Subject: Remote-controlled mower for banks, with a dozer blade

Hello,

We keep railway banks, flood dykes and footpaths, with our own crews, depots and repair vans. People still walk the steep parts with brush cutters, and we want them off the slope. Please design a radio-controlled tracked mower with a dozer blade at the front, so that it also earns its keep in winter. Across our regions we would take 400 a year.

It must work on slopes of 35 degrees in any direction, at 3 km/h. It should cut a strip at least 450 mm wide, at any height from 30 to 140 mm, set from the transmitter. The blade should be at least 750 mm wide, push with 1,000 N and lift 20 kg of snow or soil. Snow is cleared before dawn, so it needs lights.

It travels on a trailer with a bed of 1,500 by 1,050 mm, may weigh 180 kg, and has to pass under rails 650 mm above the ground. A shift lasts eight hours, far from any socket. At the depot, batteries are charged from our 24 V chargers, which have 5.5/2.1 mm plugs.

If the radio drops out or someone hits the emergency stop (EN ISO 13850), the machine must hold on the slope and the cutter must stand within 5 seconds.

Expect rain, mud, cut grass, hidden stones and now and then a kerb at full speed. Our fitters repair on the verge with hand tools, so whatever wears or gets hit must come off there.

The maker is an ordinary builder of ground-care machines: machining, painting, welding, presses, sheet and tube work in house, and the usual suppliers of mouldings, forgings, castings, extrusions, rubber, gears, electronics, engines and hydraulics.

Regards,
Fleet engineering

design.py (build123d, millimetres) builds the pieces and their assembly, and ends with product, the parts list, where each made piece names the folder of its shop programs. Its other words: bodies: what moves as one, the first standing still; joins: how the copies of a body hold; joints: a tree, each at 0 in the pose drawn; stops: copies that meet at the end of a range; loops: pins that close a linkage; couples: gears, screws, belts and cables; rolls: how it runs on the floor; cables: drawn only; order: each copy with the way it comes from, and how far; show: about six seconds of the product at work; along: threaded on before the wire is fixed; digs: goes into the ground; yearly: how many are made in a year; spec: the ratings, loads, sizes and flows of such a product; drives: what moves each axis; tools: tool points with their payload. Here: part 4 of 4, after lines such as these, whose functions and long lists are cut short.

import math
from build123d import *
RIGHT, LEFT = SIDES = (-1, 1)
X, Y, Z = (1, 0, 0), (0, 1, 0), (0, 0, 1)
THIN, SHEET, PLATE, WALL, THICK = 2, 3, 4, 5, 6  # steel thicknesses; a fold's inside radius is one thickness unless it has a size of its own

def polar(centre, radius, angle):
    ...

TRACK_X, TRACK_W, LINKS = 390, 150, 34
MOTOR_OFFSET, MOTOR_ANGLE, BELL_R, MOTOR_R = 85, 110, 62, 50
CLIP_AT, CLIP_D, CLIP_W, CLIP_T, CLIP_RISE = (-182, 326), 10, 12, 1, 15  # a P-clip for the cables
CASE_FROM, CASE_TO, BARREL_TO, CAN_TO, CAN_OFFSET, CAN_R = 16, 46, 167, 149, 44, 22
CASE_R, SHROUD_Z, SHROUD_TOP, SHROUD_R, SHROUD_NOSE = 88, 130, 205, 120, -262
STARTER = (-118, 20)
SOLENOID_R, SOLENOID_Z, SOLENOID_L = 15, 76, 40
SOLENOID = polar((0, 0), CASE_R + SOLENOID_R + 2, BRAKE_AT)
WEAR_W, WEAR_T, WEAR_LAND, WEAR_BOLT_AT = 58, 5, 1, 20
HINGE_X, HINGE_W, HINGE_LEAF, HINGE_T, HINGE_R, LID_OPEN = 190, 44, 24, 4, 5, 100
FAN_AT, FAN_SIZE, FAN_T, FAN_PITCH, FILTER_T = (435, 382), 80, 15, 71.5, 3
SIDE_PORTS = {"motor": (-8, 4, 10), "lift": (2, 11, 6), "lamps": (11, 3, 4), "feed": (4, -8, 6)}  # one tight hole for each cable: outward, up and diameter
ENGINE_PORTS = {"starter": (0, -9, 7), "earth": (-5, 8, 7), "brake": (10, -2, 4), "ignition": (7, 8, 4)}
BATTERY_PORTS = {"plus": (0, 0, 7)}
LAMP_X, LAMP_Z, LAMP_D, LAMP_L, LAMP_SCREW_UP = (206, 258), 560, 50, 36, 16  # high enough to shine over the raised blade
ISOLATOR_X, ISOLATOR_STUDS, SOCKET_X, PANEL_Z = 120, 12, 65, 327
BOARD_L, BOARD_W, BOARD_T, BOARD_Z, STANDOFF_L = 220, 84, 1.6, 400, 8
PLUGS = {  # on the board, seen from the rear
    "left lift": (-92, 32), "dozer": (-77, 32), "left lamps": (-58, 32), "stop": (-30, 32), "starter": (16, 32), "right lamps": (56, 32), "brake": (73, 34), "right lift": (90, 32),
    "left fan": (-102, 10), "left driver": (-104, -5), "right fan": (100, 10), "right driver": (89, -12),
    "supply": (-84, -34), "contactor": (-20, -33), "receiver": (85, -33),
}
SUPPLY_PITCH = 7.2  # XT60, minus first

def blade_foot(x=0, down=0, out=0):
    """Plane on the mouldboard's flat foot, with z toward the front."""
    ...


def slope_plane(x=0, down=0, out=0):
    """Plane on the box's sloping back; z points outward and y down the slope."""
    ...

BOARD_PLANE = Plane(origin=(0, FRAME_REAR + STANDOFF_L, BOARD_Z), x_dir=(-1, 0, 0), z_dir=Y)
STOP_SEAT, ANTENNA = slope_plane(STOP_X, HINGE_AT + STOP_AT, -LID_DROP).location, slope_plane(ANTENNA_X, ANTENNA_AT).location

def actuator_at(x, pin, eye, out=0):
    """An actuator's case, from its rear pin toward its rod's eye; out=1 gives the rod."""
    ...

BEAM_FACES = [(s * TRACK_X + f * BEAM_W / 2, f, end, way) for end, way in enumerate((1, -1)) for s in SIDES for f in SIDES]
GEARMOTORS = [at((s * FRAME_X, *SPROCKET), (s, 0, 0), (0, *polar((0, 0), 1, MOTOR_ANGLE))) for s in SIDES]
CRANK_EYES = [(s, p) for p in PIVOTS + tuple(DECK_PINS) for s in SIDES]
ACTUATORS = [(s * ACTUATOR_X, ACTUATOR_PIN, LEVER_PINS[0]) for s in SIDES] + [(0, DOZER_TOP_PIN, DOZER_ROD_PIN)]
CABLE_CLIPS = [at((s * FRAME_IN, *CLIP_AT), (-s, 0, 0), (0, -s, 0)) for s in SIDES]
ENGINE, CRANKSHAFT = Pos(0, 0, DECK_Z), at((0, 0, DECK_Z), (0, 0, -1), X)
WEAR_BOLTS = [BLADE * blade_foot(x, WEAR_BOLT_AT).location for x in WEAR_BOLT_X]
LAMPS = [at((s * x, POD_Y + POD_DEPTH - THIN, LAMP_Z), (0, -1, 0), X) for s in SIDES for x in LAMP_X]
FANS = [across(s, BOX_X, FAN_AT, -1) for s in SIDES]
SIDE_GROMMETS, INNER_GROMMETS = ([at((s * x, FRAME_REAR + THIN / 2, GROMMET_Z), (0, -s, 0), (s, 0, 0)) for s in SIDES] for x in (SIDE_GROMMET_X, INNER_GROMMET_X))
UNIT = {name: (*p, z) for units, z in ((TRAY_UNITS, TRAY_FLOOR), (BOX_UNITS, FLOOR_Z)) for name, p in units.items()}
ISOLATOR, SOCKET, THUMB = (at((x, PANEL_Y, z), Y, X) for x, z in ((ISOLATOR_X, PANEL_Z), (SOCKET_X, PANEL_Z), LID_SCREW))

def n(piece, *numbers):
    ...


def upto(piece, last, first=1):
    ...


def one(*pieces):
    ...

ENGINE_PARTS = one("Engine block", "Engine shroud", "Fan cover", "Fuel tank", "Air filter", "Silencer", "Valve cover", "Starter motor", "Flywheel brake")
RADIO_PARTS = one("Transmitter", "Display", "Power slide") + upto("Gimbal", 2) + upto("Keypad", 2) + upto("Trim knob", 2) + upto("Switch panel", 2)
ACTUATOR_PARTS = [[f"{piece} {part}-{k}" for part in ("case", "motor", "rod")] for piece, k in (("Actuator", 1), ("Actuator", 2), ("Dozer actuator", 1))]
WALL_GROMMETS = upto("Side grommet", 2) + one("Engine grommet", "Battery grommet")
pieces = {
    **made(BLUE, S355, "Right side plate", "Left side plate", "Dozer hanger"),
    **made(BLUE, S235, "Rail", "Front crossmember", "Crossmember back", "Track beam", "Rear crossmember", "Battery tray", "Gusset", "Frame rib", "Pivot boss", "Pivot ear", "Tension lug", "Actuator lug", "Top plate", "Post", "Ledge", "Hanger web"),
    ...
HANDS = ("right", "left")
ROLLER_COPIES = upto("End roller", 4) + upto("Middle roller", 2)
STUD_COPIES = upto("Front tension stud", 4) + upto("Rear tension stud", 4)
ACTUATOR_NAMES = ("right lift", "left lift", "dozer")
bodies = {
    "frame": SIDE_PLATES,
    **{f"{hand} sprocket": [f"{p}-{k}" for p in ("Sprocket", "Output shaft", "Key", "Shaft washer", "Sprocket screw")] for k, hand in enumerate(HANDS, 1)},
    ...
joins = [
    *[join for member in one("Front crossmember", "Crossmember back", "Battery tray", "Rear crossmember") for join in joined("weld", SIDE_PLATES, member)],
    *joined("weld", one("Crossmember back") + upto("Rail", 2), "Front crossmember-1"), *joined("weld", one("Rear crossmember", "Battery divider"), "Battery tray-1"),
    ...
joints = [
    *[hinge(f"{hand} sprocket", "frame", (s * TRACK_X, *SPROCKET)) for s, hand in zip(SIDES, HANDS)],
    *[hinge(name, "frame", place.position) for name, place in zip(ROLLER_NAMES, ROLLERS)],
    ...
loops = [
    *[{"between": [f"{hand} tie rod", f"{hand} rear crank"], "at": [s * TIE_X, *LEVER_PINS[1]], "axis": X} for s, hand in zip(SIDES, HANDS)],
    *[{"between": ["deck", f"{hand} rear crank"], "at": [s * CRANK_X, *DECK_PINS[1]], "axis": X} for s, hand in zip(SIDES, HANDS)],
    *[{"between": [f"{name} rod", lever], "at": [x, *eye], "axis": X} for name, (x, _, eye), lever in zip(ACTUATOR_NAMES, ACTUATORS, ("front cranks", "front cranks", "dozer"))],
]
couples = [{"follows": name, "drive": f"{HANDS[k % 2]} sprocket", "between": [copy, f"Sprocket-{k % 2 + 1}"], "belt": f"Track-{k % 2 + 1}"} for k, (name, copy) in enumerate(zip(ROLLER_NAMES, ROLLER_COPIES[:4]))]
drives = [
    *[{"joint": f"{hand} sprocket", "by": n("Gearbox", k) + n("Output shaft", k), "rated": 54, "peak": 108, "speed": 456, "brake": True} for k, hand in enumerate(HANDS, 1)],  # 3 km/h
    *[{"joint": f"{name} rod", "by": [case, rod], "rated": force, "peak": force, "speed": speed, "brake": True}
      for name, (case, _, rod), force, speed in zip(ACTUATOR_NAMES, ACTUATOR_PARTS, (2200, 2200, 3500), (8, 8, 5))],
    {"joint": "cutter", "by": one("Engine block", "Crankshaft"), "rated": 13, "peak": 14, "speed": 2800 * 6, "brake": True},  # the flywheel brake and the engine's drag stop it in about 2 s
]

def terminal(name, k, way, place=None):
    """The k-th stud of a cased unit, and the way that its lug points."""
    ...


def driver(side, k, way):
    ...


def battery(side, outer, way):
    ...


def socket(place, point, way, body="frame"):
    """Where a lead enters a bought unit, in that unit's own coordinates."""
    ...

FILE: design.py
def plug(name):
    return socket(BOARD_PLANE.location, (*PLUGS[name], BOARD_T), Z)


def gland(k, rise=0):
    return socket(actuator_at(*ACTUATORS[k]), (0, CAN_OFFSET + 8, CASE_FROM - 7), (0, rise, -1), f"{ACTUATOR_NAMES[k]} actuator")


def lamp(side, k, depth):
    return socket(LAMPS[side + 1 + k], (0, -LAMP_D / 2, depth), (0, -1, 0))

def port(grommet, ports, name, way):
    """Where a cable passes the box's wall; way 1 leads into the box."""
    return "frame", tuple((grommet * Pos(*ports[name][:2])).position), (0, way, 0)


def side_port(side, name, way=-1):
    return port(SIDE_GROMMETS[side > 0], SIDE_PORTS, name, way)


def engine_port(name, way=-1):
    return port(INNER_GROMMETS[0], ENGINE_PORTS, name, way)


def in_clip(side, up):
    return socket(CABLE_CLIPS[side > 0], (0, CLIP_RISE + up, CLIP_D / 2 + CLIP_T), (side, 0, 0))


def lead(d, finish, first, last, *way):
    """A cable between two terminals; its points lie on the frame unless a body's name comes first."""
    through = [[p[0], p[1:]] if len(p) > 3 else list(p) if isinstance(p[0], str) else ["frame", p] for p in way]
    return {"d": d, "finish": finish, "through": [list(first), *through, [*last[:2], back(last[2])]]}


RED, DARK, PALE, DECK = "#b01818 rubber", "black rubber", "#d4d4d8 rubber", "deck"
DOWNWARD, FRONT, RIGHTWARD = (0, 0, -1), (0, -1, 0), (-1, 0, 0)
HAND = dict(zip(SIDES, HANDS))
back = lambda way: tuple(-v for v in way)
live_stud = lambda way: socket(ISOLATOR, (ISOLATOR_STUDS, 0, -THIN - 39), way)

# Rails: 24 V from two 12 V 12 Ah batteries, through the 80 A fuse and the isolator (16 mm2), held at 28 V by the engine's generator and its 55 A regulator (10 mm2).
#   The charging socket joins the batteries' side of the isolator through its own 3 A fuse, so they charge with the key out and all else dead.
#   Switched 24 V from the contactor to both motor drivers, 25 A each and 50 A peak (10 mm2).
#   24 V to the control board, 13 A at most, through a 20 A fuse at the contactor (2.5 mm2, XT60 plug). On the board: lifts 7.5 A, dozer 5 A, lamps and fans 2 A, coils 3 A,
#   and 1 A for the converter that gives controller and receiver 5 V 0.5 A.
# Track motors: one driver each; three phases, Hall sensors and brake share a sleeve. Speed, direction and enable come from the board.
# Lift actuators, 2.5 A each: relays K1 and K2. Dozer actuator, 2.5 A: K3 and K4. Lamps, 1 A: K5. Starter solenoid, 1.5 A: K6. Flywheel brake's release, 0.5 A: K7. Contactor: K8. Fans: always on.
# The engine runs only while K7 holds its brake off: with the radio lost, the key out, a fuse blown or that lead open, the brake closes and earths the ignition.
# Stop button: its NC contact feeds all relay coils, so contactor and actuators drop out and all three brakes close; its NO contact earths the ignition by a lead of its own.
# Two-core and signal leads are each drawn as one sleeve, and their lugs, plugs and ties are left out
cables = [
    # track motors
    *[lead(10, PALE, driver(s, 1, (0, -0.3, 1)), socket(GEARMOTORS[s > 0], (MOTOR_OFFSET + MOTOR_R + 6, -s * 15, -60), (0.5, -s, 0)),
           (s * 234, 412, 400), side_port(s, "motor"), (s * 245, 325, 414), (s * 248, 262, 433)) for s in SIDES],
    # battery link
    lead(7, RED, battery(RIGHT, -1, X), battery(LEFT, -1, RIGHTWARD)),
    # battery to fuse
    lead(7, RED, battery(LEFT, 1, X), terminal("Fuse holder", 0, RIGHTWARD), (180, 279, 415)),
    # fuse to isolator
    lead(7, RED, terminal("Fuse holder", 1, (-1, -0.5, 0.3)), live_stud((0, 0, -1)),
         (198, 320, 374), port(INNER_GROMMETS[1], BATTERY_PORTS, "plus", 1), (166, 408, 386), (136, 446, 340)),
    # isolator to contactor
    lead(7, RED, socket(ISOLATOR, (-ISOLATOR_STUDS, 0, -THIN - 39), (0, -0.6, -1)), terminal("Contactor", 1, X), (86, 453, 362)),
    # contactor to starter solenoid
    lead(7, RED, terminal("Contactor", 1, RIGHTWARD), terminal("Starter solenoid", 1, X)),
    # starter, with a loop for the travel of the deck
    lead(7, RED, terminal("Starter solenoid", 0, RIGHTWARD), socket(ENGINE, (STARTER[0] - 33, STARTER[1], 85), (-1, 0.5, 0), DECK),
         (-139, 422, 385), (-177, 398, 392), engine_port("starter"), (-184, 315, 391), (-170, 258, 385), (-57, 242, 380), (52, 240, 354), (82, 208, 309),
         (DECK, 49, 186, 284), (DECK, 10, 184, 283), (DECK, -60, 174, 286), (DECK, -137, 132, 290), (DECK, -179, 62, 297)),
    # engine earth
    lead(7, DARK, battery(RIGHT, 1, (0.5, -1, 0)), socket(ENGINE, (STARTER[0] - 33, STARTER[1], 60), (-1, 0.5, 0), DECK),
         (-59, 239, 426), (68, 239, 370), (105, 210, 309), (DECK, 59, 186, 272), (DECK, 10, 185, 271), (DECK, -60, 174, 272), (DECK, -137, 132, 270), (DECK, -179, 62, 273)),
    # battery to earth bar
    lead(7, DARK, battery(RIGHT, 1, (-1, 0.3, 0.2)), terminal("Earth bar", 0, (-1, 0, 0.3)),
         (-176, 312, 425), engine_port("earth", 1), (-177, 405, 402), (-165, 426, 355)),
    # generator to regulator, three phases of 6 mm2 for 125 C in one sleeve
    lead(11, DARK, socket(ENGINE, (*polar((0, 0), CASE_R, 120), 105), (-0.2, 1, 0), DECK), terminal("Regulator", 0, (1, -0.5, 0.3)),
         (DECK, -49, 126, 316), (DECK, -23, 165, 298), (DECK, 10, 172, 282), (DECK, 47, 171, 288), (74, 186, 323), (64, 212, 353), (23, 234, 364), (-55, 232, 352), (-162, 244, 367)),
    # regulator to the batteries' side of the isolator, which so stops the engine too
    lead(6, RED, terminal("Regulator", 2, (-0.6, 0, 1)), live_stud((0, -1, -0.2)),
         (-250, 335, 381), side_port(RIGHT, "feed", 1), (-246, 396, 385), (-205, 416, 378), (-100, 474, 379), (20, 489, 368), (104, 486, 366)),
    # regulator to battery
    lead(6, DARK, terminal("Regulator", 1, X), battery(RIGHT, 1, (-1, -0.4, 0)), (-210, 298, 375), (-203, 284, 415), (-175, 276, 426)),
    # left driver, plus
    lead(6, RED, terminal("Contactor", 0, X), driver(LEFT, 2, RIGHTWARD), (115, 437, 370), (175, 461, 361)),
    # right driver, plus
    lead(6, RED, terminal("Contactor", 0, (-1, -0.3, 0)), driver(RIGHT, 2, X), (-20, 421, 376), (-130, 461, 361)),
    # left driver, minus
    lead(6, DARK, terminal("Earth bar", 2, X), driver(LEFT, 3, RIGHTWARD), (-30, 487, 335), (120, 492, 355)),
    # right driver, minus
    lead(6, DARK, terminal("Earth bar", 2, RIGHTWARD), driver(RIGHT, 3, X), (-172, 482, 353)),
    # lift actuators
    *[lead(6, DARK, plug(f"{HAND[s]} lift"), gland(s > 0, 0.7),
           (s * 126, 428, 434), (s * 226, 416, 422), side_port(s, "lift"), (s * 271, 270, 424), (s * 287, 170, 425), (s * 301, 80, 421), (s * 300, 43, 437), (s * 293, 14, 458), (s * 286, -12, 466)) for s in SIDES],
    # dozer actuator, under the left rail and behind the crossmember
    lead(6, DARK, plug("dozer"), gland(2),
         (114, 436, 426), (224, 430, 412), (253, 400, 397), side_port(LEFT, "feed"), (266, 300, 402), (270, 200, 413), (267, 158, 400), (262, 133, 380), (264, 109, 363), (273, 80, 355), (282, 45, 354), (284, 0, 354),
         (288, -100, 347), in_clip(LEFT, -2), (286, -250, 350), (287, -307, 354), (268, -339, 353), (225, -347, 358), (110, -345, 360), (30, -347, 392), (-1, -400, 435), (-1, -462, 450), (0, -501, 433)),
    # lamps
    *[lead(4, DARK, plug(f"{HAND[s]} lamps"), lamp(s, 1, 10),
           (s * 71, 412, 449), (s * 141, 410, 450), (s * 225, 424, 431), (s * 260, 398, 411), side_port(s, "lamps"), (s * 274, 310, 409), (s * 284, 243, 415), (s * 276, 190, 410), (s * 277, 157, 398), (s * 277, 139, 375),
           (s * 280, 121, 358), (s * 287, 79, 357), (s * 292, 14, 358), (s * 294, -100, 353), in_clip(s, 3), (s * 294, -270, 358), (s * 287, -320, 359), (s * 267, -340, 362), (s * 257, -351, 386), (s * 257, -356, 407), (s * 258, -359, 429)) for s in SIDES],
    # links between the lamps
    *[lead(4, DARK, lamp(s, 0, 22), lamp(s, 1, 22), (s * 232, -371, 503)) for s in SIDES],
    # flywheel brake's release, on a latching plug
    lead(4, DARK, plug("brake"), socket(ENGINE, (*polar(SOLENOID, SOLENOID_R, 90), SOLENOID_Z + 10), Y, DECK),
         (-105, 412, 422), (-175, 418, 410), (-193, 394, 402), engine_port("brake"), (-192, 315, 400), (-176, 256, 396), (-60, 250, 394), (76, 250, 380), (136, 220, 318),
         (DECK, 88, 178, 268), (DECK, 10, 178, 266), (DECK, -50, 160, 272), (DECK, -78, 120, 294)),
    # stop button's NO contact, across the magneto, with slack for the lid
    lead(4, DARK, socket(STOP_SEAT, (-18, 8, -THIN - 20), RIGHTWARD, "lid"), socket(ENGINE, (*polar((0, 0), CASE_R, 105), 105), (0, 1, 0), DECK),
         (-5, 482, 392), (-45, 455, 415), (-120, 440, 424), (-184, 410, 420), engine_port("ignition"), (-190, 315, 410), (-174, 256, 405), (-60, 250, 403), (66, 244, 392), (122, 214, 324),
         (DECK, 84, 174, 277), (DECK, 10, 173, 272), (DECK, -14, 150, 287), (DECK, -23, 118, 312)),
    # speed, direction and enable to the drivers
    *[lead(4, DARK, plug(f"{HAND[s]} driver"), driver(s, 0, (-s, 0, 0)), (s * 117, 407, 378), (s * 183, 418, 355)) for s in SIDES],
    # fans
    *[lead(3, DARK, plug(f"{HAND[s]} fan"), socket(FANS[s > 0], (0, -s * FAN_SIZE / 2, FILTER_T + FAN_T / 2), (0, -s, 1)), (s * 128, 418, 420), (s * 240, 432, 440)) for s in SIDES],
    # board supply, plus
    lead(6, RED, terminal("Contactor", 1, (1, -0.7, 0.3)), terminal("Board fuse", 1, (-0.4, 0.2, 1))),
    lead(3.5, RED, terminal("Board fuse", 0, (-0.5, 0, 1)), socket(BOARD_PLANE.location, (PLUGS["supply"][0] + SUPPLY_PITCH, PLUGS["supply"][1], BOARD_T), Z)),
    # board supply, minus
    lead(3.5, DARK, terminal("Earth bar", 1, X), plug("supply"), (-76, 430, 338), (-38, 404, 344), (39, 404, 350), (74, 407, 357)),
    # charging socket, plus and minus
    lead(6, RED, live_stud((1, -0.4, -0.4)), terminal("Charge fuse", 1, (-1, 0.5, 0))),
    lead(3, RED, terminal("Charge fuse", 0, (-1, 0, -0.3)), socket(SOCKET, (1.5, 0, -13), (0.3, 0, -1)), (120, 452, 317), (86, 478, 318)),
    lead(3, DARK, socket(SOCKET, (-1.5, 0, -13), (-0.5, 0, -1)), terminal("Earth bar", 2, (1, 0.6, 0)), (30, 490, 320), (-70, 492, 320)),
    # contactor coil
    lead(3, DARK, plug("contactor"), socket(Pos(UNIT["Contactor"]), (-22, 0, 20), RIGHTWARD), (11, 406, 361), (8, 432, 335)),
    # solenoid coil
    lead(3, DARK, plug("starter"), socket(Pos(UNIT["Starter solenoid"]), (-20, 0, 20), RIGHTWARD), (-45, 411, 422), (-75, 431, 344)),
    # receiver
    lead(3, DARK, plug("receiver"), socket(Pos(UNIT["Receiver"]), (0, -8, 14), Z), (-85, 399, 356)),
    # antenna
    lead(2, DARK, socket(Pos(UNIT["Receiver"]), (0, 22, 7), Y), socket(ANTENNA, (0, 0, -10), (0, 0, -1)), (-80, 452, 335), (-50, 440, 395), (5, 432, 425)),
    # stop button's NC contact, with slack for the lid
    lead(5, DARK, plug("stop"), socket(STOP_SEAT, (-18, -6, -THIN - 28), RIGHTWARD, "lid"), (18, 407, 439), (-14, 442, 436), (0, 464, 408)),
]


def put(names, way=None, travel=0, path=None):
    step = {"put": [names] if isinstance(names, str) else names}
    return step | ({"path": path} if path else {"from": list(way), "travel": travel} if way else {})


def group(name, *steps):
    return {"group": name, "steps": list(steps)}


def each(step):
    """The step for the right side, then for the left; step takes the copy's number and the side."""
    return [s for k, side in enumerate(SIDES, 1) for s in step(k, side)]


SLOPE_OUT, SLOPE_DOWN, FOOT_OUT = tuple(slope_plane().z_dir), tuple(slope_plane().y_dir), tuple(blade_foot().z_dir)
into_box = lambda lift: [[0, 0, lift], [0, 200, 0]]
from_under_slope = [[12 * v for v in back(SLOPE_OUT)], [0, 0, -30], [0, 120, 0]]


def roller_steps(k):
    bearing = lambda j: n("Bearing outer ring", j) + n("Bearing inner ring", j)
    return [group(f"roller {k}", put(ROLLER_COPIES[k - 1]), put(bearing(2 * k - 1), back(X), 40), put(n("Roller axle", k), X, 80), put(bearing(2 * k), X, 60),
                  put(n("Roller spacer", 2 * k - 1), back(X), 40), put(n("Roller spacer", 2 * k), X, 40)),
            put(f"@roller {k}", DOWNWARD, 200)]


def tensioner_steps(k):
    _, face, _, way = BEAM_FACES[k - 1]
    return [group(f"tensioner {k}", put(n("Tensioner", k)), put(STUD_COPIES[k - 1], (0, way, 0), 20), *[put(n(piece, k + 8), (0, way, 0), 60) for piece in ("Tension nut", "Tension washer")]),
            put(f"@tensioner {k}", (0, -way, 0), 260), *[put(n(piece, k), path=[[0, way * 65, 0], [0, 0, -120]]) for piece in ("Tension washer", "Tension nut")]]


def bush_steps(side, *hubs):
    return [put(n("Bush", *hubs), (side, 0, 0), 60), put(n("Bush", *[k + len(CRANK_EYES) for k in hubs]), (-side, 0, 0), 30), put(n("Pivot sleeve", *hubs), (side, 0, 0), 60)]


order = [
    # frame weldment
    put("Front crossmember-1"), put("Crossmember back-1", Y, 30), put("Right side plate-1", back(X), 60),
    group("tray", put("Battery tray-1"), put(upto("Strap nut", 2), DOWNWARD, 20)), put("@tray", X, 60), put("Rear crossmember-1", X, 620), put("Left side plate-1", X, 60),
    *each(lambda k, s: [put(n("Gusset", k) + n("Frame rib", 2 * k - 1, 2 * k), (s, 0, 0), 60), put(n("Track beam", k), (s, 0, 0), 60), put(n("Rail", k), Z, 30),
                        *[put(n(piece, k, k + 2), path=[[-s * 30, 0, 0], [0, 0, -260]]) for piece in ("Pivot boss", "Pivot ear")]]),
    put("Battery divider-1", Z, 60),
    *[put(n("Tension lug", *range(first, 9, 2)), path=[[s * 8, 0, 0], [0, 0, -100]]) for first, s in enumerate(SIDES, 1)],
    put(upto("Actuator lug", 4), Z, 40), put(upto("Dozer hanger", 4), DOWNWARD, 220), put(upto("Hanger web", 2), path=[[0, 20, 0], [0, 0, -220]]),
    *each(lambda k, s: [put(n("Clip screw", k), (s, 0, 0), 150), *[put(n(piece, k), (-s, 0, 0), 60) for piece in ("Cable clip", "Clip nut")]]),
    # running gear
    *[step for k in range(1, 7) for step in roller_steps(k)],
    *[step for k in range(1, 9) for step in tensioner_steps(k)],
    *[put(n(piece, *range(first, 13, 2)), path=[[s * 40, 0, 0], [0, 0, -200]]) for piece in ("Axle washer", "Axle screw") for first, s in enumerate(SIDES, 1)],
    *each(lambda k, s: [put(n("Gearbox", k) + n("Track motor", k) + n("Output shaft", k), (s, 0, 0), 300), put(upto("Gearbox screw", 4 * k, 4 * k - 3), path=[[-s * 30, 0, 0], [0, 0, -300]]),
                        put(n("Key", k), path=[[0, 0, -10], [s * 100, 0, 0]]), *[put(n(piece, k), (s, 0, 0), 90) for piece in ("Sprocket", "Shaft washer", "Sprocket screw")]]),
    # batteries and box
    put(one("Fuse holder", "Regulator"), Z, 120), put(upto("Unit screw", 20, 17), DOWNWARD, 300),
    group("box", put("Box-1"), *each(lambda k, s: [put(n("Box end", k), (s, 0, 0), 30)]), put(upto("Ledge", 2), FRONT, 40), put(upto("Ledge nut", 2), path=[[0, 0, -10], [0, -40, 0]]),
          put(upto("Standoff", 6), FRONT, 30), put(upto("Hinge nut", 4), path=from_under_slope), put("Lid nut-1", path=[[0, -10, 0], *into_box(50)]),
          put(WALL_GROMMETS, FRONT, 40), put(upto("Fan filter", 2), path=into_box(19)), put(upto("Fan", 2), path=into_box(19)),
          *each(lambda k, s: [put(upto("Fan screw", 4 * k, 4 * k - 3), (s, 0, 0), 30), put(upto("Fan nut", 4 * k, 4 * k - 3), path=[[-s * 15, 0, 0], *into_box(20)])]),
          put("Control board-1", path=[[0, 20, 0], [0, 0, -4], [0, 90, 0], *into_box(12)]), put(upto("Board screw", 6), Y, 200),
          put("Isolator-1", path=[[0, -40, 0], *into_box(60)]), put("Isolator nut-1", Y, 50), put("Charge socket-1", Y, 30), put("Socket nut-1", path=[[0, -15, 0], *into_box(50)]),
          put("Antenna-1", SLOPE_OUT, 30), put("Antenna nut-1", path=from_under_slope)),
    put("@box", Y, 100), put(upto("Box bolt", 4), path=[[0, 18, 0], *into_box(20)]), put(upto("Box nut", 4), path=[[0, -16, 0], [0, 0, 20], [0, -60, 0], [0, 0, 150]]),
    put(upto("Motor driver", 2) + one("Contactor", "Starter solenoid", "Earth bar", "Receiver", "Board fuse", "Charge fuse"), path=into_box(60)), put(upto("Unit screw", 16), DOWNWARD, 300),
    put(upto("Battery mat", 2), Z, 200), put(n("Battery pad", 1, 4), path=[[0, 10, 0], [0, 0, 200]]), put(upto("Battery", 2), Z, 200),
    group("strap", put("Battery strap-1"), put(n("Battery pad", 2, 5), DOWNWARD, 120), *each(lambda k, s: [put(n("Battery pad", 3 * k), path=[[-s * 10, 0, 0], [0, 0, -100]])])),
    put("@strap", Z, 200), put(upto("Strap screw", 2), path=[[0, 0, 60], [0, -20, 0], [0, 0, 150]]),
    group("lid", put("Lid-1"), put(upto("Hinge nut", 8, 5), back(SLOPE_OUT), 30), put("Stop button-1", SLOPE_OUT, 40), put("Stop contacts-1", back(SLOPE_OUT), 40)),
    put("Lid gasket-1", path=from_under_slope), put("@lid", path=[[14 * v for v in SLOPE_DOWN], [0, 120, 0]]), put(upto("Fixed hinge leaf", 2) + upto("Lid hinge leaf", 2), SLOPE_OUT, 40), put(upto("Hinge screw", 8), SLOPE_OUT, 40), put("Thumb screw-1", Y, 40),
    # deck, engine and cutter
    group("deck", put("Deck-1"), put("Engine ring-1", DOWNWARD, 150), put(upto("Deck lug", 4) + one("Loom bracket"), Z, 40), put("Grommet-1", X, 30),
          put(ENGINE_PARTS + one("Crankshaft"), Z, 150), put(upto("Engine washer", 3), DOWNWARD, 150), put(upto("Engine bolt", 3), DOWNWARD, 150), put("Key-3", path=[[10, 0, 0], [0, 0, -100]]), put("Cutter hub-1", DOWNWARD, 100),
          group("cutter", put("Blade carrier-1"), put(upto("Swing blade", 2), DOWNWARD, 40), put(upto("Blade bush", 2), DOWNWARD, 40), put(upto("Blade bolt", 2), DOWNWARD, 50), put(upto("Blade nut", 2), Z, 40)),
          put("@cutter", DOWNWARD, 60), put(upto("Carrier screw", 2) + one("Cutter washer"), DOWNWARD, 50), put("Cutter bolt-1", DOWNWARD, 60),
          *[put(names, way, 40) for k, (flap, way) in enumerate((("Front curtain-1", FRONT), ("Rear curtain-1", Y)), 1)
            for names in (flap, n("Curtain strip", k), upto("Curtain washer", 8 * k, 8 * k - 7), upto("Curtain bolt", 8 * k, 8 * k - 7))],
          *[put(upto("Curtain nut", 8 * k, 8 * k - 7), path=[[0, way * 11, 0], [0, 0, -120]]) for k, way in ((1, 1), (2, -1))]),
    put("@deck", DOWNWARD, 450),
    # lift linkage
    *each(lambda k, s: [group(f"rear crank {k}", put(n("Rear crank", k)), put(n("Crank hub", k + 2, k + 6), (-s, 0, 0), 30), *bush_steps(s, k + 2, k + 6), put(n("Tie bolt", k), (s, 0, 0), 60)),
                        put(f"@rear crank {k}", path=[[-s * 8, 0, 0], [0, -140, 0], [0, 0, 300]])]),
    group("front cranks", put("Cross tube-1"), *each(lambda k, s: [put(n("Front crank", k), (s, 0, 0), 80), put(n("Crank hub", k, k + 4), (-s, 0, 0), 30), put(n("Lever cheek", k), (s, 0, 0), 40), put(n("Lever bridge", k), FRONT, 50)]),
          *each(lambda k, s: bush_steps(s, k, k + 4))),
    put("@front cranks", Z, 300),
    *each(lambda k, s: [put(n("Pivot bolt", k, k + 2), (s, 0, 0), 180),
                        put(n("Pivot washer", k, k + 2), path=[[-s * 25, 0, 0], [0, 40, 0], [0, 0, 250]]), put(n("Pivot nut", k, k + 2), path=[[-s * 25, 0, 0], [0, -36, 0], [0, 0, 250]]),
                        put(n("Pivot washer", k + 4, k + 6), path=[[-s * 25, 0, 0], [0, 0, 20], [0, 600, 0]]),
                        put(n("Pivot nut", k + 4, k + 6), path=[[0, 0, 25], [0, 400, 0]]),
                        put(n("Deck bolt", k, k + 2), path=[[-s * 60, 0, 0], [0, 0, 20], [0, 600, 0]])]),
    *[{"put": n("Track", k), "in_place": "wound"} for k in (1, 2)],  # endless: laid round the rollers with the tensioners run back and the sprocket drawn off
    *each(lambda k, s: [put(ACTUATOR_PARTS[k - 1], Z, 200), put(n("Shim", k), (s, 0, 0), 200), put(n("Eye pin", k), (s, 0, 0), 200), put(n("Eye clip", k), Z, 200),
                        put(n("Eye spacer", k), path=[[0, 30, 0], [0, 0, 200]]), put(n("Shim", k + 4), (s, 0, 0), 200), put(n("Lever pin", k), (s, 0, 0), 200), put(n("Tie washer", k, k + 2), path=[[-s * 40, 0, 0], [0, 0, 200]]),
                        group(f"tie rod {k}", put(n("Tie rod", k)), put(n("Jam nut", k), FRONT, 50), put(n("Jam nut", k + 2), Y, 50), put(n("Rod end", k) + n("Rod end ball", k), FRONT, 50), put(n("Rod end", k + 2) + n("Rod end ball", k + 2), Y, 50)),
                        put(f"@tie rod {k}", path=[[-s * 36, 0, 0], [0, 0, 200]]), put(n("Tie nut", k), path=[[-s * 25, 0, 0], [0, 0, 200]]), put(n("Eye clip", k + 4), path=[[0, 0, 16], [0, 40, 0], [0, 0, 200]])]),
    # covers, lamps and bumper
    group("top", put("Top plate-1"), put(upto("Post", 2), DOWNWARD, 60)), put("@top", Z, 120), put(upto("Top screw", 2) + upto("Post screw", 2), Z, 160),
    put(one("Right pod", "Left pod"), Z, 60), put(upto("Pod screw", 6), path=[[0, 0, 14], [0, 45, 0], [0, 0, 250]]),
    *each(lambda k, s: [put(n("Lamp body", j) + n("LED lamp", j), (s, 0, 0), 300) for j in (2 * k - 1, 2 * k)]), put(upto("Lamp screw", 4), path=[[0, 14, 0], [0, 0, 100]]),
    group("bumper", put("Bumper-1"), put(upto("Bumper lug", 2), Z, 60)), put("@bumper", FRONT, 200), *[put(upto(piece, 4), FRONT, 80) for piece in ("Crush sleeve", "Bumper washer", "Bumper bolt")],
    put(upto("Bumper nut", 4), path=[[0, 62, 0], [0, 0, 200]]),
    # dozer
    group("dozer", put("Mouldboard-1"), put(upto("Blade rib", 4), Y, 100), put("Wear strip-1", FOOT_OUT, 40), put(upto("Strip bolt", 7), FOOT_OUT, 40), put(upto("Strip nut", 7), back(FOOT_OUT), 40),
          group("push frame", put("Push tube-1"), *each(lambda k, s: [put(n("Push lug", k), (s, 0, 0), 200), put(n("Push arm", k), (s, 0, 0), 40)]), *each(lambda k, s: [put(n("Bush", k + 16), path=[[-s * 20, 0, 0], [0, 0, 60]]), put(n("Tube plug", k), (s, 0, 0), 30)])),
          put("@push frame", Y, 150), put(upto("Shim", 10, 7), Y, 200),
          *each(lambda k, s: [put(n("Rib bolt", 2 * k - 1, 2 * k), path=[[-s * 40, 0, 0], [0, 20, 30], [0, 200, 0]]), put(n("Rib nut", 2 * k - 1, 2 * k), path=[[s * 30, 0, 0], [0, 200, 0]])])),
    put(ACTUATOR_PARTS[2], FRONT, 120), put(n("Shim", 3), X, 80), put(n("Eye pin", 3), X, 80), put(n("Eye clip", 3), Z, 120),
    put("@dozer", FRONT, 200), *each(lambda k, s: [*[put(n(piece, k), path=[[s * 40, 0, 0], [0, 0, -200]]) for piece in ("Dozer shim", "Dozer pin")], put(n("Dozer clip", k), path=[[0, 0, 25], [-s * 40, 0, 0], [0, 0, -300]])]),
    *[put(n(piece, 4), path=[[50, 0, 0], [0, 0, 300]]) for piece in ("Shim", "Eye pin")], put(n("Eye clip", 4), path=[[0, 0, 16], [-40, 0, 0], [0, 0, 300]]),
    put(RADIO_PARTS, Z, 60),
]

DOZER_EDGE = tuple((WEAR_BOLTS[3] * Pos(0, WEAR_BOLT_AT - WEAR_W, WEAR_T)).position)

product = {
    "name": "Radio-controlled tracked mower with dozer blade",
    "yearly": 400,
    "pieces": pieces, "bodies": bodies, "joins": joins, "joints": joints, "loops": loops, "couples": couples, "drives": drives, "cables": cables, "order": order,
    "stops": [{"joint": "lid", "at": 0, "between": one("Lid", "Box")}, {"joint": "lid", "at": LID_OPEN, "between": one("Lid hinge leaf", "Fixed hinge leaf")}],
    "rolls": {"along": FRONT, "wheels": [[f"{hand} sprocket", f"Sprocket-{k}"] for k, hand in enumerate(HANDS, 1)]},
    "digs": one("Wear strip"),
    "show": [{"light": True, "seconds": 0.5}, {"move": {"right lift rod": -30, "cutter": 720}, "seconds": 1.5}, {"move": {"dozer rod": 54, "cutter": 1440}, "seconds": 1.5},
             {"move": {"roll": 600, "cutter": 2880}, "seconds": 2.5, "steady": True}],
    "tools": [{"on": "Wear strip-1", "at": DOZER_EDGE, "payload_kg": 20}],  # soil or snow that the blade lifts, estimated
    "spec": {
        "grams": 160000,
        "volts": 24, "size": [2 * TRACK_X + TRACK_W, None, None],
        "loads": [{"on": "Wear strip-1", "newtons": 1000, "way": Y, "at": DOZER_EDGE}],  # the push at which the tracks slip on turf
    },
}
